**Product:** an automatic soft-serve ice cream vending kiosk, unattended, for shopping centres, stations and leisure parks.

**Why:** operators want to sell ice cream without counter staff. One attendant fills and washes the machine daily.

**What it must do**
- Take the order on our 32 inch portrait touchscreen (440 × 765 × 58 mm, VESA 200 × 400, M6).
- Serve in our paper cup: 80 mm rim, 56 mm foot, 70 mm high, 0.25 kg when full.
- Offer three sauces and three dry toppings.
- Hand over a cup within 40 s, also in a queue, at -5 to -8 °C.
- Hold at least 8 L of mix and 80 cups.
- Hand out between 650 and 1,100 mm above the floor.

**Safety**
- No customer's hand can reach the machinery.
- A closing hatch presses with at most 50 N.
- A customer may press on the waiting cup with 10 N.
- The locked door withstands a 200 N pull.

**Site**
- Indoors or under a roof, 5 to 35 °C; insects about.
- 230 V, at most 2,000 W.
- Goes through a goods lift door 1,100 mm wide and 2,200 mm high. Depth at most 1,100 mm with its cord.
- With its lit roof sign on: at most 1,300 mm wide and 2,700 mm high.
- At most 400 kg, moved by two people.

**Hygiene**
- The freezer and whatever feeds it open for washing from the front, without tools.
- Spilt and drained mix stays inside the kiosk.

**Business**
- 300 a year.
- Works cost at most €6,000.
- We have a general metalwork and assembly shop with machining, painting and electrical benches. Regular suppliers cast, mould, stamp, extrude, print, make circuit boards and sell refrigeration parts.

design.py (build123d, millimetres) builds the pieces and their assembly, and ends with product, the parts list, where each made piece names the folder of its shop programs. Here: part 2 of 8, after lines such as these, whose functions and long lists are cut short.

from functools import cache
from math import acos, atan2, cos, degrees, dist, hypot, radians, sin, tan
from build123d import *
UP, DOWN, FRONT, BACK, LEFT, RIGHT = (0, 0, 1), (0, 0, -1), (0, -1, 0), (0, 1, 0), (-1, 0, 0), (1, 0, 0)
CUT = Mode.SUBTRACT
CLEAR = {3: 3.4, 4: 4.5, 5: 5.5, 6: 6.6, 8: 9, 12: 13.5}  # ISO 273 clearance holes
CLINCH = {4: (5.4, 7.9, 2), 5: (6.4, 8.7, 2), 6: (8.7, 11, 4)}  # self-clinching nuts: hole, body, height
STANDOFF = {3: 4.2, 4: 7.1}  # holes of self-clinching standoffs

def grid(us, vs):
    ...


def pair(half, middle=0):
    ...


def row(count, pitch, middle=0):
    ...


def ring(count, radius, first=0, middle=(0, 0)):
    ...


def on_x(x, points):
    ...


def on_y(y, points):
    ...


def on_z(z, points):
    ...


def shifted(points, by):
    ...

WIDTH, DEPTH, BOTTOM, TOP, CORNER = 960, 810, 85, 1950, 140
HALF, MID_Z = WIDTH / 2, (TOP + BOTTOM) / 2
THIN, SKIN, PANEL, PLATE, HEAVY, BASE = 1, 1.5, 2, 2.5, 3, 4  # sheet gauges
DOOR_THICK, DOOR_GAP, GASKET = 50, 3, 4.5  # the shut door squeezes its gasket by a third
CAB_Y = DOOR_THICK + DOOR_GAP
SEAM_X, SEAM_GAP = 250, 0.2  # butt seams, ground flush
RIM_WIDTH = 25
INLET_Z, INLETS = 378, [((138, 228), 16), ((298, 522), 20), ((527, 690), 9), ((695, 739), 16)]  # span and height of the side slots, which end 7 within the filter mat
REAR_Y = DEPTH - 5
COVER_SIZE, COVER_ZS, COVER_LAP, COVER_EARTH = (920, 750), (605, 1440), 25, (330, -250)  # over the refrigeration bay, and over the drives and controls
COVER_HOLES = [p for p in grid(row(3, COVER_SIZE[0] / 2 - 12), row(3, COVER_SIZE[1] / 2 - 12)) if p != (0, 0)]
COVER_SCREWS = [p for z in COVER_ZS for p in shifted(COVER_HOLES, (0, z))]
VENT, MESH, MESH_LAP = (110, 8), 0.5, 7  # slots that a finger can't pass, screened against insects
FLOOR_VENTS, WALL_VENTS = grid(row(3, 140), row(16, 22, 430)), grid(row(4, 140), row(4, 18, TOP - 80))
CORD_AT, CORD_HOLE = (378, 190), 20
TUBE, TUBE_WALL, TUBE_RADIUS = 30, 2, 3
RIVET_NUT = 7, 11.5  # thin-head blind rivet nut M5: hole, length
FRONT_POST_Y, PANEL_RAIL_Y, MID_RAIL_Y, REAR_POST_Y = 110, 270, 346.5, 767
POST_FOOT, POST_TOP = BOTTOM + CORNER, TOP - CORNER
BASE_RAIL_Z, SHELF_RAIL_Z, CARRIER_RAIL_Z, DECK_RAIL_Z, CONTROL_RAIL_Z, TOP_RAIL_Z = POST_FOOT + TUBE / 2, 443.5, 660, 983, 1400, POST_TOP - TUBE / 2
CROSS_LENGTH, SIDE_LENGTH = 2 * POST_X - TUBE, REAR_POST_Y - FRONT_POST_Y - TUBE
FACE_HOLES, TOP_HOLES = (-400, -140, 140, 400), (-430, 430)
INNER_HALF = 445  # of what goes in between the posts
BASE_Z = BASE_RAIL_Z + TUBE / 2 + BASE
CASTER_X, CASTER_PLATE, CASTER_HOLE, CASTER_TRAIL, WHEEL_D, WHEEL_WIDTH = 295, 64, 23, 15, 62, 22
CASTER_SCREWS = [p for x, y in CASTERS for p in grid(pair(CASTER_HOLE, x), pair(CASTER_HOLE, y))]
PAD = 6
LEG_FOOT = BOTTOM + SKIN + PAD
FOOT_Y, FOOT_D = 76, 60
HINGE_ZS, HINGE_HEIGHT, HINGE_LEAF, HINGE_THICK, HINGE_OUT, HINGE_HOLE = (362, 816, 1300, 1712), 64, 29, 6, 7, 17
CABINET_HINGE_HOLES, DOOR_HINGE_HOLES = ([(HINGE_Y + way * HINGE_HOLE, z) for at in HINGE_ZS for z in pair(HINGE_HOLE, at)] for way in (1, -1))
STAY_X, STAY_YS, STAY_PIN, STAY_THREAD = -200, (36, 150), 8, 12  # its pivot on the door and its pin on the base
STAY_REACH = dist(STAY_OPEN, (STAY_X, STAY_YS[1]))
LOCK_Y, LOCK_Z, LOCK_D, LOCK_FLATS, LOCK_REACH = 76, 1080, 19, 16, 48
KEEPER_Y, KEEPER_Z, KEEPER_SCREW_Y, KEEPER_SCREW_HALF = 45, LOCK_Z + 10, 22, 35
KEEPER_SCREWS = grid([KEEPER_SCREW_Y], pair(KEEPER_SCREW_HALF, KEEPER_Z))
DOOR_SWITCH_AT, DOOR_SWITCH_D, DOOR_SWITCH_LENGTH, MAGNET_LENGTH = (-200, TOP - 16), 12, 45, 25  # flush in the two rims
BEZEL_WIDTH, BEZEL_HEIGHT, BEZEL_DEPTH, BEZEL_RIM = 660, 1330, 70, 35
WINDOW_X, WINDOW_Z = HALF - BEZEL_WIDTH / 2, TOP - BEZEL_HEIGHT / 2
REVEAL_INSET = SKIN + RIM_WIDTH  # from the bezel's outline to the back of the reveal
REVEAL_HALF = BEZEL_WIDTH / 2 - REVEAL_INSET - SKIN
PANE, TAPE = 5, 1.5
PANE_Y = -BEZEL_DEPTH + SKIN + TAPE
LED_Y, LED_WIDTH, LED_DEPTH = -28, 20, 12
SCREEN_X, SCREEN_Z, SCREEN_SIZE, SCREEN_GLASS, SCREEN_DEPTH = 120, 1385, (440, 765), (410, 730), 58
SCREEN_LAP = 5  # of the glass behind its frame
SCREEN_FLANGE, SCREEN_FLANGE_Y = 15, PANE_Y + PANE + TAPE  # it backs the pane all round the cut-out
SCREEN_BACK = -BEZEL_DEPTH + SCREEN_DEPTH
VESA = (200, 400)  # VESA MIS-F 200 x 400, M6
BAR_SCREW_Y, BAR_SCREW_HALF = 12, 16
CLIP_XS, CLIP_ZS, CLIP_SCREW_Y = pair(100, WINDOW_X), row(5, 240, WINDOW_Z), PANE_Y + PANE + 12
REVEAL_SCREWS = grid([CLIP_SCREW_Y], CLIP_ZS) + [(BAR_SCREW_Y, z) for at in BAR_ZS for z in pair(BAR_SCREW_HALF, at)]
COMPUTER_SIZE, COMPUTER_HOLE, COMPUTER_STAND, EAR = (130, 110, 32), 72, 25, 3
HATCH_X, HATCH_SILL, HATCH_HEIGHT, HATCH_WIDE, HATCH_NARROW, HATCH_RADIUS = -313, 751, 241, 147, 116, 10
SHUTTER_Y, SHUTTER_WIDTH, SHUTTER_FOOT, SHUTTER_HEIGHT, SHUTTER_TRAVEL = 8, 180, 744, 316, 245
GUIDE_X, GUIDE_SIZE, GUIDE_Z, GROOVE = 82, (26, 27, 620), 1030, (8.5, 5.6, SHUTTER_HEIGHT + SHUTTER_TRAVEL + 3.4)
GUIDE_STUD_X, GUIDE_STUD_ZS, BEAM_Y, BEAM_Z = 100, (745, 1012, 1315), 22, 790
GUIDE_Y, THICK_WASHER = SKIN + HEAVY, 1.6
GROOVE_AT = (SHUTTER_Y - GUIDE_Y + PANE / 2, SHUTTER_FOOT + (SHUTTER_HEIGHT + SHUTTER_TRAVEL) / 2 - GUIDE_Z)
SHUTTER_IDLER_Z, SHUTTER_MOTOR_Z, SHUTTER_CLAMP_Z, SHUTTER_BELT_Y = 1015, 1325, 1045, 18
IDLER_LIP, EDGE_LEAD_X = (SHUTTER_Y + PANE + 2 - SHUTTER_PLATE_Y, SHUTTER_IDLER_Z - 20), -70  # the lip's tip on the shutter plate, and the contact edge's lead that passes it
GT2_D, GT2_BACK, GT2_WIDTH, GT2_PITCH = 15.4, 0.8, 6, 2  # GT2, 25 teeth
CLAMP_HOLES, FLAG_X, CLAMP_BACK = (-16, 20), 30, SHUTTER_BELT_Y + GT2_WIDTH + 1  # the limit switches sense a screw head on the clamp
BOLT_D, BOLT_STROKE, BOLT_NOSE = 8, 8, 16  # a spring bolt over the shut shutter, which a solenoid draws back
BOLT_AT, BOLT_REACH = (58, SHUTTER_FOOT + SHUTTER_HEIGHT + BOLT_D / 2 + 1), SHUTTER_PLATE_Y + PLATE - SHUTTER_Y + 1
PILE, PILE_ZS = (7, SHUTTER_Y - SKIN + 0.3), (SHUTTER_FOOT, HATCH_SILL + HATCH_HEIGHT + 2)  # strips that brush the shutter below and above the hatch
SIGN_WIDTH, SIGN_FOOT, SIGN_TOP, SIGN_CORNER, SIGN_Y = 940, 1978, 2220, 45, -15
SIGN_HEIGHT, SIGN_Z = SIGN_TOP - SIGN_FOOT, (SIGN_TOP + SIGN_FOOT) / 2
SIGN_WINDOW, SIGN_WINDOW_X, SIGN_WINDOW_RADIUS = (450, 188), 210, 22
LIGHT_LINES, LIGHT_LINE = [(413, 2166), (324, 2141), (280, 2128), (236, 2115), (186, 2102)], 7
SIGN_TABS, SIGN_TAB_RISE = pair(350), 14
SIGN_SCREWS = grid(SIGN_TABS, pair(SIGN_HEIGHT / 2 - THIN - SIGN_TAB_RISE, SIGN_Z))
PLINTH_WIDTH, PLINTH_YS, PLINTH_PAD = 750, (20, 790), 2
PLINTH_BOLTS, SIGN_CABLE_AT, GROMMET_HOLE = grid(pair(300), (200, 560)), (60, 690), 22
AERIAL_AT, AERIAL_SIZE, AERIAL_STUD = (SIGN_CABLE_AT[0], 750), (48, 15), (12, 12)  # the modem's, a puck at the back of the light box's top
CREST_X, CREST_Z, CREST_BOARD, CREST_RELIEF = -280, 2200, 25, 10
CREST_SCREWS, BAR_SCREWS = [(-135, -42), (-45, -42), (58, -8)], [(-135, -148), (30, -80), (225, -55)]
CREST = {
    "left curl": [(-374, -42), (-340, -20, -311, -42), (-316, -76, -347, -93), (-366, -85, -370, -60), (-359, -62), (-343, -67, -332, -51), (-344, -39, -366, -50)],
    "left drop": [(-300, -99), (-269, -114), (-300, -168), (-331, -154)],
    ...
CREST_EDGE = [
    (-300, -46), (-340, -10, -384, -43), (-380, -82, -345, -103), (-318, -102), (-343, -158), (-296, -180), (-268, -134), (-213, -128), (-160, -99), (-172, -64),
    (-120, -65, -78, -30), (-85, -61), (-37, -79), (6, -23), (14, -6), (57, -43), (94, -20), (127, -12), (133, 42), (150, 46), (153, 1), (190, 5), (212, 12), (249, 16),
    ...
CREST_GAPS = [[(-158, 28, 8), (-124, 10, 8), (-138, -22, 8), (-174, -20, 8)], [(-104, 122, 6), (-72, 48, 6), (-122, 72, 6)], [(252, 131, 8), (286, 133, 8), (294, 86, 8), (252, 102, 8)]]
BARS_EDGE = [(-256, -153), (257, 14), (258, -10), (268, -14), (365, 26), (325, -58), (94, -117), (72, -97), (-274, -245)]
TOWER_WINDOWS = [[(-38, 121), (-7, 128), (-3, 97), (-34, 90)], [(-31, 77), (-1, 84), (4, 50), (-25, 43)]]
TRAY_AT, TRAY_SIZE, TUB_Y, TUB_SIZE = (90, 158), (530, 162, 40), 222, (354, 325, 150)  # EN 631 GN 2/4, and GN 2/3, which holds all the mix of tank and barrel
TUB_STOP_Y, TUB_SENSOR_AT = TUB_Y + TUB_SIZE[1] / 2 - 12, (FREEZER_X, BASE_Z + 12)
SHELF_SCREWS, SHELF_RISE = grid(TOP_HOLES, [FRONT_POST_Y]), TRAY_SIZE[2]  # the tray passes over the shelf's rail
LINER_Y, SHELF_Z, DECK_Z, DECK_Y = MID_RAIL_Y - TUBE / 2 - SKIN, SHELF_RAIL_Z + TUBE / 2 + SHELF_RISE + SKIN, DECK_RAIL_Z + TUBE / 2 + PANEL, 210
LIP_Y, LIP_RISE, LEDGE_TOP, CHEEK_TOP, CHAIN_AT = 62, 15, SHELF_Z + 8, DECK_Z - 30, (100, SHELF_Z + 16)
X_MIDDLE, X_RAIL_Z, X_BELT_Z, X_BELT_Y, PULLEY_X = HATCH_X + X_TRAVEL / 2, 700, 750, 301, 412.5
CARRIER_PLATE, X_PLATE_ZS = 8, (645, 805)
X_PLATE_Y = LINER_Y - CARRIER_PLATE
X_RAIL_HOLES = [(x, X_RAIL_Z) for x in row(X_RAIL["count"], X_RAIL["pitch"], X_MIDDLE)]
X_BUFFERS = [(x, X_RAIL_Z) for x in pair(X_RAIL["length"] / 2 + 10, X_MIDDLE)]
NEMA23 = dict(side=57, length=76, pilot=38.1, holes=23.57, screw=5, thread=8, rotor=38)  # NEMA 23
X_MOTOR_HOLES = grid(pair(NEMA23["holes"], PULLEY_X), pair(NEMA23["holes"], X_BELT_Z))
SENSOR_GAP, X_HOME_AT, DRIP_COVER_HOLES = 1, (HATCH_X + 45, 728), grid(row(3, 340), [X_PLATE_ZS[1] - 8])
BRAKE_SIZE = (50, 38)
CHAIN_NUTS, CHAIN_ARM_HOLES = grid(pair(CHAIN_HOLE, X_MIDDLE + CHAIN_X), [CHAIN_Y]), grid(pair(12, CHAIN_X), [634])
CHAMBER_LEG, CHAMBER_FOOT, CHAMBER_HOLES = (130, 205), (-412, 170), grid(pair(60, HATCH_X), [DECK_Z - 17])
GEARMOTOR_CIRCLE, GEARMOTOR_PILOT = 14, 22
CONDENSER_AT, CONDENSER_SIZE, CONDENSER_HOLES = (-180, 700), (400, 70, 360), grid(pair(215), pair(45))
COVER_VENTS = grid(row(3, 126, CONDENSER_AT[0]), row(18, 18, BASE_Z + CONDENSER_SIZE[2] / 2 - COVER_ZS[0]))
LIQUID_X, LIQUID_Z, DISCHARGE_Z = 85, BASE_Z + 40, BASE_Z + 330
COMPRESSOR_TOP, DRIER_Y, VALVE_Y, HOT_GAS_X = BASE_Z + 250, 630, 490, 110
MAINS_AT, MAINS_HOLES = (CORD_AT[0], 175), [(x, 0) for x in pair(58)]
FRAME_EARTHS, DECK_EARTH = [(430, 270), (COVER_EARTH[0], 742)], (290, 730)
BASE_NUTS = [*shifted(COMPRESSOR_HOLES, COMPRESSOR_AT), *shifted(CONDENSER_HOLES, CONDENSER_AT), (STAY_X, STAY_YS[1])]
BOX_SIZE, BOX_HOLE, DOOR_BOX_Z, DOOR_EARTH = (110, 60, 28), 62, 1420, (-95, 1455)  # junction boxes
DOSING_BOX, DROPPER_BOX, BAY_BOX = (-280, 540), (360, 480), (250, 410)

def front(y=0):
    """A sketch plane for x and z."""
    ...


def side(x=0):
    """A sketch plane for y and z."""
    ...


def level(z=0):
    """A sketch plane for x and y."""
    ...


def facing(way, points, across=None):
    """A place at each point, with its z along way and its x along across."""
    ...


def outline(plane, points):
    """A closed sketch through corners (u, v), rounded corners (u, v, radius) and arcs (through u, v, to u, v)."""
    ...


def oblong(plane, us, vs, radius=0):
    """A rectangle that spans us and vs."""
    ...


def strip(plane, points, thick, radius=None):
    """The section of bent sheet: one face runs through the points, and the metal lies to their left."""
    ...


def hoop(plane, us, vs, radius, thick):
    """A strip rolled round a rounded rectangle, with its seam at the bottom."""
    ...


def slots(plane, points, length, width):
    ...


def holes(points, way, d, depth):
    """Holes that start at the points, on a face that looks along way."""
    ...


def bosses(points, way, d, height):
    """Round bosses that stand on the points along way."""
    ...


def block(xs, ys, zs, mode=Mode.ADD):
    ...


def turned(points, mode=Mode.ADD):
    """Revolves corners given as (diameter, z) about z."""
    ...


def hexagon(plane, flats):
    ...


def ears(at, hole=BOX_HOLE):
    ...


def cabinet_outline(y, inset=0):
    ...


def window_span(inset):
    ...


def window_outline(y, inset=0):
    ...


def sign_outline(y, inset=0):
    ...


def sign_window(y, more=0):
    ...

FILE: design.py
@cache
def make_countersunk_screw(d, length):
    """ISO 10642"""
    with BuildPart() as screw:
        turned([(0, -length), (d - 1, -length), (d, 0.5 - length), (d, -0.62 * d), (2.24 * d, 0), (0, 0)])
        extrude(hexagon(level(), 0.6 * d), 0.4 * d, dir=DOWN, mode=CUT)
    return screw.part


@cache
def make_lock_nut(d):
    """ISO 10511"""
    flats, height, whole = {4: (7, 3.2, 5), 5: (8, 4.7, 6.2), 8: (13, 6.8, 9.2)}[d]
    with BuildPart() as nut:
        add(make_nut(d, flats, height))
        turned([(d, height), (0.94 * flats, height), (0.8 * flats, whole), (d, whole)])
    return nut.part


@cache
def make_clinch_stud(d, length):
    """Its head lies flush in the sheet, on z = 0."""
    with BuildPart() as stud:
        turned([(0, 0), (d, 0), (d, length - 0.5), (d - 0.9, length), (0, length)])
    return stud.part


@cache
def make_set_screw(d, length):
    """ISO 4026"""
    with BuildPart() as screw:
        turned([(0, -length), (d - 0.8, -length), (d, 0.4 - length), (d, 0), (0, 0)])
        extrude(hexagon(level(), d / 2), d / 2, dir=DOWN, mode=CUT)
    return screw.part


@cache
def make_nut(d, flats, height):
    with BuildPart() as nut:
        extrude(hexagon(level(), flats), height, dir=UP)
        holes([(0, 0, height)], UP, d, height)
    return nut.part


@cache
def make_clinch_nut(d):
    shank, body, height = CLINCH[d]
    with BuildPart() as nut:
        turned([(d, -0.9), (shank, -0.9), (shank, 0), (body, 0), (body, height), (d, height)])
    return nut.part


@cache
def make_round(d, length, bore=0):
    """Rod, tube, studs, dowels and washers, along z from 0."""
    with BuildPart() as piece:
        with BuildSketch():
            Circle(d / 2)
            if bore:
                Circle(bore / 2, mode=CUT)
        extrude(amount=length)
    return piece.part


@cache
def make_threaded_rod(d, length):
    with BuildPart() as rod:
        turned([(0, -length), (d - 1.2, -length), (d, 0.6 - length), (d, 0), (0, 0)])
    return rod.part


@cache
def make_o_ring(bore, cord):
    with BuildPart() as seal:
        Torus((bore + cord) / 2, cord / 2)
    return seal.part


@cache
def make_lip_seal(bore, outside, width):
    with BuildPart() as seal:
        turned([(bore, 0), (bore + 2, 0), (bore + 3, width - 2), (outside - 3, width - 2), (outside - 3, 0), (outside, 0), (outside, width), (bore + 1, width)])
    return seal.part


@cache
def make_grommet(wall):
    with BuildPart() as grommet:
        turned([(16, -2), (22, -2), (25, 0), (GROMMET_HOLE, 0), (GROMMET_HOLE, wall), (26, wall), (23, wall + 2), (16, wall + 2)])
    return grommet.part


@cache
def make_pillar(length):
    with BuildPart() as pillar:
        extrude(hexagon(level(), 7), length, dir=UP)
        bosses([(0, 0, 0)], DOWN, 4, 6)
        holes([(0, 0, length)], UP, 4, 12)
    return pillar.part


@cache
def make_hand_nut(d):
    with BuildPart() as knob:
        turned([(0, 2.6 * d), (3.6 * d, 2.6 * d), (4 * d, 2.4 * d), (4 * d, 1.4 * d), (2 * d, d), (2 * d, 0), (d, 0), (d, 2.2 * d), (0, 2.2 * d)])
        holes(on_z(3 * d, ring(4, 2.2 * d, 45)), UP, 1.8 * d, 3 * d)
    return knob.part


@cache
def make_sensor():
    """An M8 x 1 barrel that looks along +z from its face at z = 0."""
    with BuildPart() as sensor:
        turned([(0, 0), (7, 0), (8, -0.5), (8, -40), (6, -40), (6, -44), (0, -44)])
    return sensor.part


@cache
def make_gearmotor():
    """36 mm planetary gearmotor; the shaft leaves along +z."""
    with BuildPart() as motor:
        turned([(8.1, 2), (GEARMOTOR_PILOT, 2), (GEARMOTOR_PILOT, 0), (36, 0), (36, -36), (35, -36), (35, -90), (14, -90), (14, -93), (0, -93), (0, -12.1), (24, -12.1), (24, -7.9), (8.1, -7.9)])
        holes(on_z(0, ring(4, GEARMOTOR_CIRCLE)), UP, 3, 6)
    return motor.part


@cache
def make_gearmotor_shaft():
    with BuildPart() as shaft:
        turned([(0, 20), (7, 20), (8, 19.5), (8, -8), (23, -8), (23, -12), (0, -12)])
        block((3, 5), pair(5), (2.5, 21), CUT)
    return shaft.part


def stepper_case(size):
    half, length = size["side"] / 2, size["length"]
    extrude(oblong(level(), pair(half), pair(half), 4), 8, dir=DOWN)
    extrude(oblong(level(-8), pair(half - 0.3), pair(half - 0.3), 9), length - 16, dir=DOWN)
    extrude(oblong(level(8 - length), pair(half), pair(half), 4), 8, dir=DOWN)
    bosses([(0, 0, 0)], UP, size["pilot"], 1.6)
    block(pair(8), (-half, -half - 5), (2 - length, 9 - length))
    holes([(0, 0, -10)], UP, size["rotor"] + 0.4, length - 20)
    holes([(0, 0, 2)], UP, 8.05, length - 1)
    holes(on_z(0, grid(pair(size["holes"]), pair(size["holes"]))), UP, size["screw"], size["thread"])


def stepper_rotor(size, reach, d=8):
    turned([(0, reach), (d - 1, reach), (d, reach - 0.5), (d, -10.1), (size["rotor"], -10.1), (size["rotor"], 10.1 - size["length"]), (8, 10.1 - size["length"]), (8, 4 - size["length"]), (0, 4 - size["length"])])


def rail_section(size, gap=0):
    half, height = size["width"] / 2 + gap, size["height"] + gap
    flank = [(half, -gap), (half, 0.45 * height), (half - 1.2, 0.55 * height), (half - 1.2, 0.7 * height - gap), (half, 0.8 * height - gap), (half, height)]
    return outline(side(), flank + [(-y, z) for y, z in flank[::-1]])


def make_rail(size):
    with BuildPart() as rail:
        extrude(rail_section(size), size["length"] / 2, both=True)
        seats = [(x, 0, size["height"]) for x in row(size["count"], size["pitch"])]
        holes(seats, UP, size["screw"] + 0.5, size["height"])
        holes(seats, UP, 1.5 * size["screw"] + 1.5, size["sink"])
    return rail.part


def make_rail_block(size):
    length, width, height = size["block"]
    with BuildPart() as slider:
        block(pair(length / 2 - 6), pair(width / 2), (size["lift"], height))
        block(pair(length / 2), pair(width / 2 - 0.5), (size["lift"], height - 1))  # end caps with wipers
        extrude(rail_section(size, 0.03), length, both=True, mode=CUT)
        holes(on_z(height, grid(pair(size["holes"]), pair(size["holes"]))), UP, size["screw"], size["thread"])
    return slider.part


def make_pulley(d, width, hub):
    """A flanged pulley for an 8 mm shaft; the belt lies from z = 0 to width, and the hub below it."""
    with BuildPart() as pulley:
        turned([(8, width + 1.5), (d + 5, width + 1.5), (d + 5, width + 0.5), (d, width + 0.5), (d, -0.5), (d + 5, -0.5), (d + 5, -1.5), (16, -1.5), (16, -hub), (8, -hub)])
        holes([(8, 0, -hub / 2 - 0.75)], RIGHT, 4, 5)
    return pulley.part


def make_idler(d, width):
    with BuildPart() as wheel:
        turned([(8.05, width + 1.5), (d + 5, width + 1.5), (d + 5, width + 0.5), (d, width + 0.5), (d, -0.5), (d + 5, -0.5), (d + 5, -1.5), (8.05, -1.5)])
    return wheel.part


def make_idler_stud(width, stand, thread):
    with BuildPart() as stud:
        turned([(0, width + 3.1), (11, width + 3.1), (11, width + 1.6), (8, width + 1.6), (8, -1.6), (12, -1.6), (12, -stand), (5, -stand), (5, -stand - thread), (0, -stand - thread)])
        extrude(hexagon(level(width + 3.1), 4), 3, dir=DOWN, mode=CUT)
    return stud.part


def make_belt(centres, d, back, width):
    with BuildPart() as belt:
        with BuildSketch():
            SlotCenterToCenter(centres, d + 2 * back)
            SlotCenterToCenter(centres, d, mode=CUT)
        extrude(amount=width)
    return belt.part


# Cabinet


@cache
def make_frame_tube(length):
    with BuildPart() as tube:
        with BuildSketch(Plane.YZ):
            RectangleRounded(TUBE, TUBE, TUBE_RADIUS)
            RectangleRounded(TUBE - 2 * TUBE_WALL, TUBE - 2 * TUBE_WALL, TUBE_RADIUS - TUBE_WALL, mode=CUT)
        extrude(amount=length / 2, both=True)
    return tube.part


def make_post():
    with BuildPart() as post:
        add(make_frame_tube(POST_TOP - POST_FOOT))
    return post.part


def make_vented_tube(length):
    with BuildPart() as tube:
        add(make_frame_tube(length))
        holes([(0, -TUBE / 2, 0)], FRONT, 3.5, TUBE_WALL)  # weld vent
    return tube.part


def make_side_rail():
    return make_vented_tube(SIDE_LENGTH)


def make_base_rail():
    return make_vented_tube(CROSS_LENGTH)


def make_leg():
    return make_vented_tube(POST_FOOT - LEG_FOOT)


def make_cross_rail():
    with BuildPart() as rail:
        add(make_frame_tube(CROSS_LENGTH))
        holes([(x, -TUBE / 2, 0) for x in FACE_HOLES], FRONT, RIVET_NUT[0], TUBE_WALL)
        holes([(x, 0, TUBE / 2) for x in TOP_HOLES], UP, RIVET_NUT[0], TUBE_WALL)
    return rail.part


def make_rivet_nut():
    d, length = RIVET_NUT
    with BuildPart() as nut:
        turned([(5, 0), (d, 0), (d, 0.5 - length), (d - 1, -length), (5, -length)])
    return nut.part


def make_caster_plate():
    with BuildPart() as plate:
        extrude(oblong(level(), pair(CASTER_PLATE / 2 + 2), pair(CASTER_PLATE / 2 + 2), 5), PAD, dir=UP)
        holes(on_z(PAD, grid(pair(CASTER_HOLE), pair(CASTER_HOLE))), UP, 6, PAD)
    return plate.part


def make_foot_plate():
    with BuildPart() as plate:
        extrude(oblong(level(), pair(25), (-17, FRONT_POST_Y - FOOT_Y + 22), 5), PAD, dir=UP)
        holes([(0, 0, PAD)], UP, CLEAR[12], PAD)
    return plate.part


def make_base_deck():
    with BuildPart() as deck:
        extrude(oblong(level(BASE_Z), pair(INNER_HALF), (FRONT_POST_Y - 10, REAR_POST_Y + 10), 5), BASE, dir=DOWN)
        extrude(slots(level(BASE_Z), grid(row(2, 140, -150), row(14, 22, 400)), *VENT), BASE, dir=DOWN, mode=CUT)
        holes(on_z(BASE_Z, BASE_NUTS), UP, CLINCH[6][0], BASE)
        holes(on_z(BASE_Z, shifted(MAINS_HOLES, MAINS_AT) + grid(pair(42, LIQUID_X), [VALVE_Y]) + ears(BAY_BOX) + FRAME_EARTHS), UP, 4, BASE)
        holes([(*MAINS_AT, BASE_Z)], UP, GROMMET_HOLE, BASE)
    return deck.part


def side_skin(hand):
    path = [(hand * SEAM_X, BOTTOM), (hand * HALF, BOTTOM), (hand * HALF, TOP), (hand * SEAM_X, TOP)]
    extrude(strip(front(CAB_Y), path[::hand], SKIN, CORNER - SKIN), DEPTH - CAB_Y, dir=BACK)
    holes(on_z(BOTTOM, [p for p in CASTER_SCREWS if p[0] * hand > 0]), DOWN, CLEAR[6], SKIN)
    holes(on_z(TOP, [p for p in PLINTH_BOLTS if p[0] * hand > 0]), UP, 7.5, SKIN)


def make_left_skin():
    with BuildPart() as skin:
        side_skin(-1)
        holes(on_x(-HALF, CABINET_HINGE_HOLES), LEFT, CLEAR[5], SKIN)
        for span, height in INLETS:
            extrude(oblong(side(-HALF), span, pair(height / 2, INLET_Z), 2), SKIN, dir=RIGHT, mode=CUT)
    return skin.part


def make_right_skin():
    with BuildPart() as skin:
        side_skin(1)
        holes([(HALF, LOCK_Y, LOCK_Z)], RIGHT, LOCK_D + 0.3, SKIN)
    return skin.part


def make_roof():
    with BuildPart() as roof:
        extrude(oblong(level(TOP), pair(SEAM_X), (CAB_Y, DEPTH)), SKIN, dir=DOWN)
        holes([(*SIGN_CABLE_AT, TOP)], UP, GROMMET_HOLE, SKIN)
    return roof.part


def make_floor():
    with BuildPart() as floor:
        extrude(oblong(level(BOTTOM), pair(SEAM_X), (CAB_Y, DEPTH)), SKIN, dir=UP)
        extrude(slots(level(BOTTOM), FLOOR_VENTS, *VENT), SKIN, dir=UP, mode=CUT)
        holes([(0, FOOT_Y, BOTTOM)], DOWN, CLEAR[12], SKIN)
    return floor.part


def rim(y):
    extrude(cabinet_outline(y, SKIN), PLATE, dir=BACK)
    extrude(cabinet_outline(y, SKIN + RIM_WIDTH), PLATE, dir=BACK, mode=CUT)
    holes(on_y(y, [DOOR_SWITCH_AT]), FRONT, DOOR_SWITCH_D, PLATE)


def make_front_rim():
    with BuildPart() as frame:
        rim(CAB_Y)
    return frame.part


def make_door_gasket():
    with BuildPart() as gasket:
        extrude(cabinet_outline(CAB_Y, 2), GASKET, dir=FRONT)
        extrude(cabinet_outline(CAB_Y, 9), GASKET, dir=FRONT, mode=CUT)
    return gasket.part


def make_rear_wall():
    with BuildPart() as wall:
        extrude(cabinet_outline(REAR_Y, SKIN), SKIN, dir=FRONT)
        for z in COVER_ZS:
            extrude(oblong(front(REAR_Y), pair(COVER_SIZE[0] / 2 - COVER_LAP), pair(COVER_SIZE[1] / 2 - COVER_LAP, z), 20), SKIN, dir=FRONT, mode=CUT)
        extrude(slots(front(REAR_Y), WALL_VENTS, *VENT), SKIN, dir=FRONT, mode=CUT)
        holes(on_y(REAR_Y, COVER_SCREWS), BACK, CLINCH[5][0], SKIN)
        holes(on_y(REAR_Y, [CORD_AT]), BACK, CORD_HOLE + 0.3, SKIN)
    return wall.part


def make_rear_cover():
    with BuildPart() as cover:
        extrude(oblong(front(), pair(COVER_SIZE[0] / 2), pair(COVER_SIZE[1] / 2), 20), SKIN, dir=BACK)
        extrude(slots(front(), COVER_VENTS, *VENT), SKIN, dir=BACK, mode=CUT)
        holes(on_y(0, COVER_HOLES), FRONT, CLEAR[6], SKIN)
        holes(on_y(0, [COVER_EARTH]), FRONT, 4, SKIN)
    return cover.part


def make_air_duct():
    """Leads the condenser's warm air to the cover's slots, so that the fan doesn't draw it again."""
    width, depth, height = CONDENSER_SIZE
    with BuildPart() as duct:
        extrude(hoop(front(REAR_Y), pair(width / 2, CONDENSER_AT[0]), (BASE_Z + 4, BASE_Z + height), 20, SKIN), REAR_Y - CONDENSER_AT[1] - depth / 2 - 2, dir=FRONT)
    return duct.part


def make_hinge_pad():
    with BuildPart() as pad:
        extrude(oblong(side(), pair(10), pair(HINGE_HEIGHT / 2), 3), PAD, dir=RIGHT)
        holes(on_x(0, grid([0], pair(HINGE_HOLE))), LEFT, 5, PAD)
    return pad.part


def make_air_filter():
    with BuildPart() as mat:
        block((0, 5), pair(SIDE_LENGTH / 2 - 6), pair(25))
    return mat.part


def make_mesh(plane, vents, way):
    us, vs = ((min(values) - size / 2 - MESH_LAP, max(values) + size / 2 + MESH_LAP) for values, size in zip(zip(*vents), VENT))
    with BuildPart() as mesh:
        extrude(oblong(plane, us, vs, MESH_LAP), MESH, dir=way)
    return mesh.part


def make_corner_seal():
    """Fills the corner between the skin, the post and the liner's cheek."""
    cheek, notch, near, far = INNER_HALF + THIN, HALF - SKIN - RIM_WIDTH, CAB_Y + PLATE, FRONT_POST_Y - TUBE / 2
    with BuildPart() as filler:
        extrude(outline(level(), [(cheek, LIP_Y), (notch, LIP_Y), (notch, near), (HALF - SKIN, near), (HALF - SKIN, far), (cheek, far)]), 10, both=True)
    return filler.part


def make_deck_seal():
    with BuildPart() as filler:
        block(pair(HALF - SKIN), (REAR_POST_Y + TUBE / 2, REAR_Y - SKIN), pair(10, DECK_RAIL_Z))
    return filler.part


def make_caster_top():
    with BuildPart() as top:
        extrude(oblong(level(), pair(CASTER_PLATE / 2), pair(CASTER_PLATE / 2), 6), PLATE, dir=DOWN)
        turned([(0, -PLATE), (40, -PLATE), (40, -8), (10, -8), (10, -13.2), (18, -13.2), (18, -16), (0, -16)])
        holes(on_z(0, grid(pair(CASTER_HOLE), pair(CASTER_HOLE))), UP, 7, PLATE)
    return top.part


def make_caster_fork():
    axle, cheek = (-CASTER_TRAIL, WHEEL_D / 2 - BOTTOM), WHEEL_WIDTH / 2 + 1
    with BuildPart() as fork:
        turned([(10.1, -8.05), (42, -8.05), (42, -13.1), (10.1, -13.1)])
        for way in (LEFT, RIGHT):
            extrude(outline(side(way[0] * cheek), [(-15, -13.1), (15, -13.1), (axle[0] + 7, axle[1] - 7, 5), (axle[0] - 9, axle[1] - 7, 5)]), PLATE, dir=way)
            bosses([(way[0] * cheek, *axle)], way, 11, 6)
        bosses([(-cheek, *axle)], RIGHT, 8, 2 * cheek)
    return fork.part


def make_caster_wheel():
    half = WHEEL_WIDTH / 2
    with BuildPart() as wheel:
        turned([(8.1, -half - 0.8), (18, -half - 0.8), (20, 3 - half), (42, 3 - half), (44, -half), (WHEEL_D, -half, 7), (WHEEL_D, half, 7), (44, half), (42, half - 3), (20, half - 3), (18, half + 0.8), (8.1, half + 0.8)])
    return wheel.part


def make_foot_pad():
    with BuildPart() as pad:
        turned([(0, 0), (FOOT_D, 0), (FOOT_D, 4), (26, 9), (20, 18), (12, 18), (12, 6), (0, 6)])
    return pad.part


def make_foot_stem():
    with BuildPart() as stem:
        turned([(0, 6), (12, 6), (12, BOTTOM + 24), (10, BOTTOM + 25), (0, BOTTOM + 25)])
    return stem.part


def hinge_leaf(way):
    block((HINGE_OUT - HINGE_THICK, HINGE_OUT), (way * 0.5, way * HINGE_LEAF), pair(HINGE_HEIGHT / 2))
    with Locations(*facing(LEFT, on_x(HINGE_OUT - HINGE_THICK, grid([way * HINGE_HOLE], pair(HINGE_HOLE))))):
        CounterSinkHole(CLEAR[5] / 2, 5.6, HINGE_THICK, 90)


def make_fixed_leaf():
    with BuildPart() as leaf:
        hinge_leaf(1)
        bosses([(0, 0, -HINGE_HEIGHT / 2)], UP, 12, HINGE_HEIGHT)
        holes([(0, 0, HINGE_HEIGHT / 4)], UP, 15, HINGE_HEIGHT / 2)
        block((0, HINGE_OUT), (0, 7.5), pair(HINGE_HEIGHT / 4), CUT)
        bosses([(0, 0, -HINGE_HEIGHT / 2)], UP, 6, HINGE_HEIGHT)
    return leaf.part


def make_door_leaf():
    half = HINGE_HEIGHT / 4 - 0.05
    with BuildPart() as leaf:
        hinge_leaf(-1)
        holes([(0, 0, HINGE_HEIGHT / 2)], UP, 12.4, HINGE_HEIGHT)
        bosses([(0, 0, -half)], UP, 13, 2 * half)
        holes([(0, 0, HINGE_HEIGHT / 2)], UP, 6.05, HINGE_HEIGHT)
    return leaf.part


def make_lock_pad():
    with BuildPart() as pad:
        extrude(oblong(side(), (CAB_Y + PLATE - LOCK_Y, FRONT_POST_Y - TUBE / 2 - LOCK_Y), pair(32), 3), PAD, dir=LEFT)
        with BuildSketch(side()):
            Circle(LOCK_D / 2 + 0.15)
            Rectangle(LOCK_FLATS + 0.3, 2 * LOCK_D, mode=Mode.INTERSECT)  # the cam lock's double-D hole
        extrude(amount=-PAD, mode=CUT)
    return pad.part


def make_lock_barrel():
    with BuildPart() as barrel:
        turned([(10.1, 3), (22, 3), (25, 0), (LOCK_D, 0), (LOCK_D, -LOCK_REACH + 3.1), (10.1, -LOCK_REACH + 3.1)])
        for hand in (-1, 1):
            block((hand * LOCK_FLATS / 2, hand * LOCK_D), pair(LOCK_D), (-LOCK_REACH, 0), CUT)
    return barrel.part


def make_lock_cam():
    """Its ramp of 1 in 6 draws the door shut, and its hook bears level with the lock's axis, so that a pull doesn't turn it."""
    hook = KEEPER_Y - LOCK_Y - 0.1
    with BuildPart() as cam:
        extrude(outline(level(-LOCK_REACH), [(9, -9, 6), (9, 18, 6), (-43, 18, 8), (-43, -16, 4), (hook - 1.5, -16), (hook, -7), (hook, 5, 1.5), (-9, 5, 3), (-9, -9, 6)]), HEAVY, dir=UP)
        extrude(oblong(level(-LOCK_REACH), pair(3.5), pair(3.5)), HEAVY, dir=UP, mode=CUT)
    return cam.part


def make_lock_plug():
    with BuildPart() as plug:
        turned([(0, 4), (14, 4), (14, 3.1), (10, 3.1), (10, 3 - LOCK_REACH), (0, 3 - LOCK_REACH)])
        extrude(oblong(level(3 - LOCK_REACH), pair(3.45), pair(3.45)), 2.8, dir=DOWN)
        holes([(0, 0, -LOCK_REACH)], DOWN, 5, 12)
        block(pair(1), pair(4), (-10, 4), CUT)
    return plug.part


def make_cord_gland():
    with BuildPart() as gland:
        extrude(hexagon(level(), 24), 5, dir=UP)
        turned([(0, -10), (CORD_HOLE, -10), (CORD_HOLE, 5), (22, 5), (22, 18), (16, 22), (0, 22)])
        holes([(0, 0, 22)], UP, 11, 32)
    return gland.part


# Door


def make_door_face():
    top = HATCH_SILL + HATCH_HEIGHT
    hatch = [(HATCH_X + way * wide / 2, z, HATCH_RADIUS) for way, wide, z in ((-1, HATCH_NARROW, HATCH_SILL), (1, HATCH_NARROW, HATCH_SILL), (1, HATCH_WIDE, top), (-1, HATCH_WIDE, top))]
    with BuildPart() as face:
        extrude(cabinet_outline(0), SKIN, dir=BACK)
        extrude(window_outline(0, REVEAL_INSET), SKIN, dir=BACK, mode=CUT)
        extrude(outline(front(), hatch), SKIN, dir=BACK, mode=CUT)
    return face.part


def door_edge(hand):
    path = [(0, BOTTOM), (hand * HALF, BOTTOM), (hand * HALF, TOP), (0, TOP)]
    extrude(strip(front(SKIN), path[::hand], SKIN, CORNER - SKIN), DOOR_THICK - SKIN, dir=BACK)


def make_left_door_edge():
    with BuildPart() as edge:
        door_edge(-1)
        holes(on_x(-HALF, DOOR_HINGE_HOLES), LEFT, CLEAR[5], SKIN)
    return edge.part


def make_right_door_edge():
    with BuildPart() as edge:
        door_edge(1)
    return edge.part


def make_door_rim():
    with BuildPart() as frame:
        rim(DOOR_THICK - PLATE)
    return frame.part


def make_door_ledge():
    """With its wiper it shuts the food space off from the refrigeration bay."""
    with BuildPart() as ledge:
        extrude(strip(side(), [(DOOR_THICK - 4, LEDGE_TOP), (SKIN, LEDGE_TOP), (SKIN, LEDGE_TOP - 20)], SKIN), HALF - SKIN, both=True)
    return ledge.part


def make_shelf_seal():
    with BuildPart() as wiper:
        block(pair(HALF - SKIN - RIM_WIDTH - 1), (LIP_Y - 26, LIP_Y - 1), (LEDGE_TOP, LEDGE_TOP + 2))
    return wiper.part


def make_bezel_band():
    with BuildPart() as band:
        extrude(hoop(front(), *window_span(0), SKIN), BEZEL_DEPTH - SKIN, dir=FRONT)
    return band.part


def make_bezel_face():
    with BuildPart() as face:
        extrude(window_outline(-BEZEL_DEPTH), SKIN, dir=BACK)
        extrude(window_outline(-BEZEL_DEPTH, BEZEL_RIM), SKIN, dir=BACK, mode=CUT)
    return face.part


def make_reveal():
    with BuildPart() as band:
        extrude(hoop(front(SKIN - BEZEL_DEPTH), *window_span(REVEAL_INSET), SKIN), BEZEL_DEPTH - SKIN + DOOR_THICK - 5, dir=BACK)
        holes(on_x(WINDOW_X + BEZEL_WIDTH / 2, REVEAL_SCREWS), RIGHT, CLINCH[4][0], BEZEL_WIDTH)
        holes(on_x(WINDOW_X + REVEAL_HALF, KEEPER_SCREWS), LEFT, CLINCH[4][0], SKIN)
        holes(on_z(TOP, grid(CLIP_XS, [CLIP_SCREW_Y])), UP, CLINCH[4][0], BEZEL_HEIGHT)
    return band.part


def make_pane_tape():
    with BuildPart() as tape:
        extrude(window_outline(PANE_Y, BEZEL_RIM - 5), TAPE, dir=FRONT)
        extrude(window_outline(PANE_Y, BEZEL_RIM), TAPE, dir=FRONT, mode=CUT)
    return tape.part


def make_pane():
    with BuildPart() as pane:
        extrude(window_outline(PANE_Y, BEZEL_RIM - 5), PANE, dir=BACK)
        extrude(oblong(front(PANE_Y), pair(SCREEN_SIZE[0] / 2 + 2, SCREEN_X), pair(SCREEN_SIZE[1] / 2 + 2, SCREEN_Z), 4), PANE, dir=BACK, mode=CUT)
    return pane.part


def make_pane_clip():
    with BuildPart() as clip:
        extrude(strip(level(), [(0, 20), (0, 0), (10, 0)], SKIN), 12, both=True)
        holes([(0, CLIP_SCREW_Y - PANE_Y - PANE, 0)], LEFT, CLEAR[4], SKIN)
    return clip.part


def make_led_loop():
    with BuildPart() as loop:
        extrude(window_outline(LED_Y, REVEAL_INSET + SKIN), LED_DEPTH, dir=BACK)
        extrude(window_outline(LED_Y, REVEAL_INSET + SKIN + LED_WIDTH), LED_DEPTH, dir=BACK, mode=CUT)
    return loop.part

def make_screen_case():
    with BuildPart() as case:
        extrude(oblong(front(), pair(SCREEN_SIZE[0] / 2), pair(SCREEN_SIZE[1] / 2), 3), SCREEN_DEPTH, dir=BACK)
        extrude(oblong(front(SCREEN_FLANGE_Y + BEZEL_DEPTH), pair(SCREEN_SIZE[0] / 2 + SCREEN_FLANGE), pair(SCREEN_SIZE[1] / 2 + SCREEN_FLANGE), 3), PANEL, dir=BACK)
        extrude(oblong(front(), pair(SCREEN_GLASS[0] / 2), pair(SCREEN_GLASS[1] / 2)), 5, dir=BACK, mode=CUT)
        extrude(oblong(front(5), pair(SCREEN_GLASS[0] / 2 + SCREEN_LAP + 2), pair(SCREEN_GLASS[1] / 2 + SCREEN_LAP + 2)), 4.5, dir=BACK, mode=CUT)
        holes(on_y(SCREEN_DEPTH, grid(pair(VESA[0] / 2), pair(VESA[1] / 2))), BACK, 6, 12)
    return case.part


def make_screen_tape():
    with BuildPart() as tape:
        for more, mode in ((SCREEN_FLANGE, Mode.ADD), (3, CUT)):
            extrude(oblong(front(), pair(SCREEN_SIZE[0] / 2 + more), pair(SCREEN_SIZE[1] / 2 + more), 3), TAPE, dir=FRONT, mode=mode)
    return tape.part


def make_screen_glass():
    with BuildPart() as glass:
        extrude(oblong(front(5), pair(SCREEN_GLASS[0] / 2 + SCREEN_LAP), pair(SCREEN_GLASS[1] / 2 + SCREEN_LAP)), 4, dir=BACK)
    return glass.part


def make_screen_bar():
    ends, tip, half, lip, relief = pair(REVEAL_HALF, WINDOW_X), BAR_SCREW_Y + 12, 33, SCREEN_BACK + 20, 2 * PANEL + 1
    with BuildPart() as bar:
        extrude(strip(level(), [(ends[0], tip), (ends[0], SCREEN_BACK), (ends[1], SCREEN_BACK), (ends[1], tip)], PANEL), half - relief, both=True)
        extrude(strip(side(WINDOW_X), [(lip, half), (SCREEN_BACK, half), (SCREEN_BACK, -half), (lip, -half)], PANEL), REVEAL_HALF - relief, both=True)
        holes(on_y(SCREEN_BACK, grid(pair(VESA[0] / 2, SCREEN_X), [0])), FRONT, CLEAR[6], PANEL)
        holes(on_y(SCREEN_BACK, grid(pair(COMPUTER_HOLE, SCREEN_X), [0])), FRONT, STANDOFF[4], PANEL)
        holes(on_x(ends[1], grid([BAR_SCREW_Y], pair(BAR_SCREW_HALF))), RIGHT, CLEAR[4], 2 * REVEAL_HALF)
    return bar.part


def eared_box(size, hole, sockets=()):
    """A case that stands on z = 0, with a screw ear at each end and keyed sockets (x, width) on its -y side."""
    extrude(oblong(level(), pair(size[0] / 2), pair(size[1] / 2), 3), size[2], dir=UP)
    extrude(oblong(level(), pair(hole + 7), pair(12), 3), EAR, dir=UP)
    holes(on_z(EAR, grid(pair(hole), [0])), UP, CLEAR[4], EAR)
    for x, width in sockets:
        block(pair(width / 2, x), (-size[1] / 2, -size[1] / 2 - 8), pair(6, size[2] / 2))


def make_computer():
    with BuildPart() as case:
        eared_box(COMPUTER_SIZE, COMPUTER_HOLE, [(-35, 16), (0, 22), (35, 16)])
    return case.part


def make_guide_strip():
    with BuildPart() as bar:
        extrude(oblong(front(), pair(GUIDE_SIZE[0] / 2), pair(GUIDE_SIZE[2] / 2), 3), HEAVY, dir=BACK)
    return bar.part


def make_weld_stud():
    """ISO 13918 PT, M4"""
    with BuildPart() as stud:
        turned([(0, 0), (5.5, 0), (5.5, 1), (4, 1), (4, 34.6), (3.2, 35), (0, 35)])
    return stud.part


def make_keeper():
    """Slots let it be set to the lock's hook."""
    cam = HALF - LOCK_REACH + HEAVY / 2 - WINDOW_X - REVEAL_HALF
    with BuildPart() as keeper:
        extrude(strip(level(), [(0, KEEPER_SCREW_Y - 12), (0, KEEPER_Y + HEAVY), (cam - 13, KEEPER_Y + HEAVY)], HEAVY), KEEPER_SCREW_HALF + 15, both=True)
        extrude(slots(side(), shifted(KEEPER_SCREWS, (0, -KEEPER_Z)), 8, CLEAR[4]), HEAVY, dir=LEFT, mode=CUT)
        extrude(oblong(front(KEEPER_Y), pair(4, cam), (LOCK_Z + 3 - KEEPER_Z, LOCK_Z + 40 - KEEPER_Z), 1), HEAVY, dir=BACK, mode=CUT)
    return keeper.part


def make_stay():
    """Along +y from its pivot; the end of the slot stops the door."""
    near = STAY_YS[1] - STAY_YS[0] - 6
    with BuildPart() as stay:
        extrude(oblong(level(), pair(11), (-11, STAY_REACH + 16), 8), HEAVY, dir=UP)
        with BuildSketch():
            with Locations((0, (near + STAY_REACH - 0.2) / 2)):
                SlotCenterToCenter(STAY_REACH - 0.2 - near, STAY_PIN + 0.4, rotation=90)
            Circle(STAY_PIN / 2 + 0.15)
        extrude(amount=HEAVY, mode=CUT)
    return stay.part


def make_stay_bracket():
    """An angle across the whole door, which it stiffens."""
    with BuildPart() as bracket:
        extrude(strip(side(), [(STAY_YS[0] + 10, 0), (SKIN, 0), (SKIN, -25)], PANEL), HALF - SKIN, both=True)
        holes([(STAY_X, STAY_YS[0], 0)], UP, CLINCH[6][0], PANEL)
    return bracket.part


def make_shoulder_screw():
    with BuildPart() as screw:
        turned([(0, -STAY_THREAD), (5, -STAY_THREAD), (6, 0.5 - STAY_THREAD), (6, 0), (STAY_PIN, 0), (STAY_PIN, HEAVY + 0.5), (16, HEAVY + 0.5), (16, HEAVY + 3), (15, HEAVY + 3.5), (0, HEAVY + 3.5)])
        extrude(hexagon(level(HEAVY + 3.5), 4), 3, dir=DOWN, mode=CUT)
    return screw.part


def make_shutter():
    with BuildPart() as plate:
        extrude(oblong(front(), pair(SHUTTER_WIDTH / 2), (0, SHUTTER_HEIGHT), 4), PANE, dir=BACK)
        holes(on_y(0, grid(CLAMP_HOLES, [SHUTTER_CLAMP_Z - SHUTTER_FOOT])), FRONT, CLEAR[4], PANE)
    return plate.part


def make_contact_edge():
    with BuildPart() as edge:
        extrude(outline(side(), [(0, 0), (PANE, 0), (PANE + 1, -10, 2), (-1, -10, 2)]), GUIDE_X - 4, both=True)
    return edge.part


def shutter_guide(hand):
    width, depth, length = GUIDE_SIZE
    extrude(oblong(front(), sorted((0, hand * width)), pair(length / 2)), depth, dir=BACK)
    with BuildSketch(side()) as slot:
        with Locations(GROOVE_AT):
            SlotOverall(GROOVE[2], GROOVE[1], rotation=90)  # its ends stop the shutter
    extrude(slot.sketch, GROOVE[0], both=True, mode=CUT)
    holes(on_y(0, [(hand * (GUIDE_STUD_X - GUIDE_X), z - GUIDE_Z) for z in GUIDE_STUD_ZS]), FRONT, 6, depth)
    holes([(hand * width, BEAM_Y - GUIDE_Y, BEAM_Z - GUIDE_Z)], (hand, 0, 0), 8, width)


def make_left_guide():
    with BuildPart() as guide:
        shutter_guide(-1)
    return guide.part


def make_right_guide():
    with BuildPart() as guide:
        shutter_guide(1)
    return guide.part


def make_shutter_plate():
    with BuildPart() as plate:
        extrude(oblong(front(), pair(GUIDE_STUD_X + 10), (SHUTTER_IDLER_Z - 15, DOOR_BOX_Z + 50), 5), PLATE, dir=BACK)
        extrude(strip(side(), [IDLER_LIP, (PLATE, IDLER_LIP[1]), (PLATE, SHUTTER_IDLER_Z)], PLATE), GUIDE_X - 1, both=True)  # a lip that keeps fingers off the idler
        block(pair(4, EDGE_LEAD_X), pair(3.5, IDLER_LIP[0]), pair(2 * PLATE, IDLER_LIP[1]), CUT)
        holes(on_y(0, grid(pair(GUIDE_STUD_X), GUIDE_STUD_ZS[1:])), FRONT, CLEAR[4], PLATE)
        holes(on_y(0, [(0, SHUTTER_MOTOR_Z)]), FRONT, GEARMOTOR_PILOT + 0.3, PLATE)
        holes(on_y(0, grid([0], pair(GEARMOTOR_CIRCLE, SHUTTER_MOTOR_Z))), FRONT, CLEAR[3], PLATE)
        with BuildSketch(front()):
            with Locations((0, SHUTTER_IDLER_Z)):
                SlotOverall(10, CLEAR[5], rotation=90)  # the idler shifts to tension the belt
        extrude(amount=-PLATE, mode=CUT)
        holes(on_y(0, ears((0, DOOR_BOX_Z))), FRONT, CLINCH[4][0], PLATE)
        holes(on_y(0, [DOOR_EARTH]), FRONT, 4, PLATE)
        holes(on_y(0, [(FLAG_X, SHUTTER_CLAMP_Z + z) for z in (0, SHUTTER_TRAVEL)]), FRONT, 8, PLATE)
        holes(on_y(0, [BOLT_AT]), FRONT, BOLT_NOSE + 0.3, PLATE)
    return plate.part


def make_shutter_clamp():
    back = CLAMP_BACK - SHUTTER_Y - PANE
    with BuildPart() as clamp:
        extrude(oblong(front(), (-24, 36), pair(9), 2), 4, dir=BACK)
        extrude(oblong(front(), (2, 36), pair(9), 2), back, dir=BACK)
        extrude(oblong(front(), (-24, -11), pair(9), 2), back, dir=BACK)
        block((GT2_D / 2, GT2_D / 2 + GT2_BACK), (SHUTTER_BELT_Y - SHUTTER_Y - PANE, back), pair(10), CUT)  # a slit for the belt
        for z in row(7, GT2_PITCH):
            block((GT2_D / 2 - 0.8, GT2_D / 2), (SHUTTER_BELT_Y - SHUTTER_Y - PANE, back), pair(0.6, z), CUT)  # and gaps for its teeth
        holes(on_y(0, grid((*CLAMP_HOLES, FLAG_X), [0])), FRONT, 3.3, back)  # printed at the core size, tapped M4
    return clamp.part


def make_bolt_solenoid():
    """Its threaded nose leaves along +z."""
    with BuildPart() as case:
        turned([(BOLT_D + 0.1, 14), (BOLT_NOSE - 1, 14), (BOLT_NOSE, 13.5), (BOLT_NOSE, 0), (26, 0), (26, -50), (0, -50), (0, -30.1 - BOLT_STROKE), (12.1, -30.1 - BOLT_STROKE), (12.1, -9.9), (BOLT_D + 0.1, -9.9)])
    return case.part


def make_shutter_bolt():
    with BuildPart() as bolt:
        turned([(0, BOLT_REACH), (BOLT_D - 1, BOLT_REACH), (BOLT_D, BOLT_REACH - 0.5), (BOLT_D, -10), (12, -10), (12, -30), (0, -30)])
    return bolt.part


def make_hatch_seal():
    with BuildPart() as pile:
        block(pair(GUIDE_X - 0.5), (0, PILE[1]), (0, PILE[0]))
    return pile.part


# Roof sign


def make_sign_shell():
    with BuildPart() as shell:
        extrude(hoop(front(SIGN_Y + SKIN), pair(SIGN_WIDTH / 2), (SIGN_FOOT, SIGN_TOP), SIGN_CORNER, THIN), DEPTH - SIGN_Y - SKIN, dir=BACK)
        holes([(*SIGN_CABLE_AT, SIGN_FOOT)], DOWN, GROMMET_HOLE, THIN)
        holes([(*AERIAL_AT, SIGN_TOP)], UP, AERIAL_STUD[0] + 0.5, THIN)
    return shell.part


def make_aerial():
    (d, height), (stud, length) = AERIAL_SIZE, AERIAL_STUD
    with BuildPart() as puck:
        turned([(0, -length), (stud - 1, -length), (stud, 0.5 - length), (stud, 0), (d, 0), (d, height, 8), (0, height)])
    return puck.part


def make_sign_face():
    with BuildPart() as face:
        extrude(sign_outline(SIGN_Y), SKIN, dir=BACK)
        extrude(sign_window(SIGN_Y), SKIN, dir=BACK, mode=CUT)
        holes(on_y(SIGN_Y, shifted(CREST_SCREWS + BAR_SCREWS, (CREST_X, CREST_Z))), FRONT, CLEAR[6], SKIN)
    return face.part


def make_sign_back():
    with BuildPart() as cover:
        extrude(sign_outline(REAR_Y, THIN + 0.5), SKIN, dir=BACK)
        holes(on_y(REAR_Y, SIGN_SCREWS), FRONT, CLEAR[4], SKIN)
    return cover.part


def make_sign_tab():
    with BuildPart() as tab:
        extrude(strip(side(), [(-30, 0), (0, 0), (0, SIGN_TAB_RISE + 8)], PANEL), 30, both=True)
        holes([(0, 0, SIGN_TAB_RISE)], BACK, CLINCH[4][0], PANEL)
    return tab.part


def make_plinth():
    foot, half, (near, far), relief = TOP + PLINTH_PAD, PLINTH_WIDTH / 2, PLINTH_YS, 2 * SKIN + 1
    with BuildPart() as tray:
        extrude(strip(front(near + relief), [(-half, SIGN_FOOT), (-half, foot), (half, foot), (half, SIGN_FOOT)], SKIN), far - near - 2 * relief, dir=BACK)
        extrude(strip(side(), [(near, SIGN_FOOT), (near, foot), (far, foot), (far, SIGN_FOOT)], SKIN), half - relief, both=True)
        holes(on_z(foot, PLINTH_BOLTS), DOWN, CLINCH[6][0], SKIN)
        holes([(*SIGN_CABLE_AT, foot)], DOWN, 32, SKIN)
    return tray.part


def make_sign_tape():
    with BuildPart() as tape:
        extrude(sign_window(SIGN_Y + SKIN, 15), TAPE, dir=BACK)
        extrude(sign_window(SIGN_Y + SKIN, 3), TAPE, dir=BACK, mode=CUT)
    return tape.part


def make_light_guide():
    left, low, y = SIGN_WINDOW_X - SIGN_WINDOW[0] / 2 - 4, SIGN_Z - SIGN_WINDOW[1] / 2 - 4, SIGN_Y + SKIN + TAPE
    with BuildPart() as guide:
        extrude(sign_window(y, 15), PANEL, dir=BACK)
        extrude(sign_window(y, 1), PANEL, dir=BACK, mode=CUT)
        for x, z in LIGHT_LINES:
            extrude(strip(front(y), [(x, low), (x, z), (left, z)], LIGHT_LINE, 20), PANEL, dir=BACK)
        extrude(sign_window(y, 15), PANEL, dir=BACK, mode=Mode.INTERSECT)
    return guide.part


def make_sign_panel():
    with BuildPart() as panel:
        extrude(sign_window(SIGN_Y + SKIN + TAPE + PANEL, 15), HEAVY, dir=BACK)
    return panel.part


def make_sign_lamp():
    with BuildPart() as lamp:
        extrude(outline(side(), [(-12, 0), (12, 0), (12, 22, 9), (-12, 22, 9)]), 400, both=True)
    return lamp.part


def make_crest_board():
    with BuildPart() as board:
        extrude(outline(front(), CREST_EDGE), CREST_BOARD, dir=FRONT)
        for gap in CREST_GAPS:
            extrude(outline(front(), gap), CREST_BOARD, dir=FRONT, mode=CUT)
        holes(on_y(0, CREST_SCREWS), BACK, 6, 18)
    return board.part


def make_bar_board():
    with BuildPart() as board:
        extrude(outline(front(), BARS_EDGE), CREST_BOARD, dir=FRONT)
        holes(on_y(0, BAR_SCREWS), BACK, 6, 18)
    return board.part


def make_crest_piece(name):
    with BuildPart() as piece:
        extrude(outline(front(), CREST[name]), CREST_RELIEF, dir=FRONT)
        for window in TOWER_WINDOWS if name == "tower" else ():
            extrude(outline(front(), window), CREST_RELIEF, dir=FRONT, mode=CUT)
    return piece.part


# Work space and cup carrier


def make_liner():
    motor = NEMA23["side"] / 2 + 9
    with BuildPart() as liner:
        extrude(strip(side(), [(LINER_Y, DECK_Z - 4), (LINER_Y, SHELF_Z), (LIP_Y, SHELF_Z), (LIP_Y, SHELF_Z + LIP_RISE)], SKIN), INNER_HALF, both=True)
        extrude(oblong(level(SHELF_Z), pair(TRAY_SIZE[0] / 2 - 12, TRAY_AT[0]), pair(TRAY_SIZE[1] / 2 - 12, TRAY_AT[1]), 20), SKIN, dir=DOWN, mode=CUT)
        extrude(oblong(front(LINER_Y), (PULLEY_X - motor, INNER_HALF + 10), pair(motor, X_BELT_Z), 4), SKIN, dir=BACK, mode=CUT)
        holes(on_y(LINER_Y, grid(FACE_HOLES, (CARRIER_RAIL_Z, DECK_RAIL_Z))), FRONT, CLEAR[6], SKIN)
        holes(on_z(SHELF_Z, SHELF_SCREWS), UP, CLEAR[6], SKIN)
        holes(on_z(SHELF_Z, [*CHAIN_NUTS, CHAMBER_FOOT]), UP, CLINCH[4][0], SKIN)
        holes(on_y(LINER_Y, [CHAIN_AT]), FRONT, GROMMET_HOLE, SKIN)
        holes(on_y(LINER_Y, [X_HOME_AT]), FRONT, 12, SKIN)
    return liner.part


def make_liner_cheek():
    with BuildPart() as cheek:
        extrude(oblong(side(), (LIP_Y - SKIN, LINER_Y + SKIN), (SHELF_Z - SKIN, CHEEK_TOP), 3), THIN / 2, both=True)
    return cheek.part


def gastronorm_pan(size):
    """EN 631; the rim lies on z = 0."""
    extrude(oblong(level(), pair(size[0] / 2), pair(size[1] / 2), 15), 0.8, dir=UP)
    extrude(oblong(level(), pair(size[0] / 2 - 13), pair(size[1] / 2 - 13), 20), size[2], dir=DOWN)
    extrude(oblong(level(1), pair(size[0] / 2 - 13.8), pair(size[1] / 2 - 13.8), 19.2), size[2] + 0.2, dir=DOWN, mode=CUT)


def make_drip_tray():
    with BuildPart() as tray:
        gastronorm_pan(TRAY_SIZE)
        holes([(0, 0, 0)], UP, 20, TRAY_SIZE[2])
    return tray.part


def make_waste_tub():
    with BuildPart() as tub:
        gastronorm_pan(TUB_SIZE)
    return tub.part


def make_tub_stop():
    """The tub is pushed in against it; its sensor stops the sales when the tub is missing or holds about 1 L, so that a full tank can still be drained."""
    x, z = TUB_SENSOR_AT
    with BuildPart() as stop:
        extrude(strip(side(x), [(TUB_STOP_Y, z + 15), (TUB_STOP_Y, BASE_Z), (TUB_STOP_Y + 25, BASE_Z)], PLATE), 25, both=True)
        holes([(x, TUB_STOP_Y, z)], FRONT, 8, PLATE)
        block(pair(9, x), (TUB_STOP_Y - 1, TUB_STOP_Y + 26), (BASE_Z - 1, BASE_Z + 5), CUT)  # no bend under the sensor's hole
    return stop.part


def make_x_plate():
    slot = NEMA23["pilot"] + 0.4
    with BuildPart() as plate:
        extrude(oblong(front(), pair(INNER_HALF - 1), X_PLATE_ZS, 4), CARRIER_PLATE, dir=BACK)
        extrude(slots(front(), [(PULLEY_X, X_BELT_Z)], slot + 3, slot), CARRIER_PLATE, dir=BACK, mode=CUT)  # the motor shifts to tension the belt
        holes(on_y(0, X_MOTOR_HOLES), FRONT, 7, CARRIER_PLATE)
        holes(on_y(0, grid(FACE_HOLES, [CARRIER_RAIL_Z])), FRONT, CLEAR[5], CARRIER_PLATE)
        holes(on_y(0, X_RAIL_HOLES + DRIP_COVER_HOLES), FRONT, 4, CARRIER_PLATE)
        holes(on_y(0, [(-PULLEY_X, X_BELT_Z), *X_BUFFERS]), FRONT, 5, CARRIER_PLATE)
        holes(on_y(0, [X_HOME_AT]), FRONT, 8, CARRIER_PLATE)
    return plate.part


def make_drip_cover():
    """A roof over the belt; its ends come down in front of the pulleys."""
    top, face, guard = X_PLATE_ZS[1], X_BELT_Y - 3.5 - X_PLATE_Y, PULLEY_X - 40
    roof, half = [(0, top - 22), (0, top)], INNER_HALF - 1
    with BuildPart() as cover:
        extrude(strip(side(), [(face + SKIN, top - 22), *roof], SKIN), half, both=True)
        for x in (-half, guard):
            extrude(strip(side(x), [(face, X_BELT_Z - 25), (face, top - 22), *roof], SKIN), half - guard, dir=RIGHT)
        holes(on_y(0, DRIP_COVER_HOLES), BACK, CLEAR[4], SKIN)
    return cover.part


def make_buffer():
    with BuildPart() as buffer:
        turned([(0, 20), (18, 20), (20, 19), (20, 0), (5, 0), (5, -7), (0, -7)])
    return buffer.part


def make_x_motor():
    with BuildPart() as case:
        stepper_case(NEMA23)
        bosses([(0, 0, -NEMA23["length"])], DOWN, *BRAKE_SIZE)  # without power its spring holds the carriage, and so the shield
    return case.part


def make_x_rotor():
    with BuildPart() as rotor:
        stepper_rotor(NEMA23, 31)
        block((3.5, 5), pair(5), (3, 32), CUT)
    return rotor.part
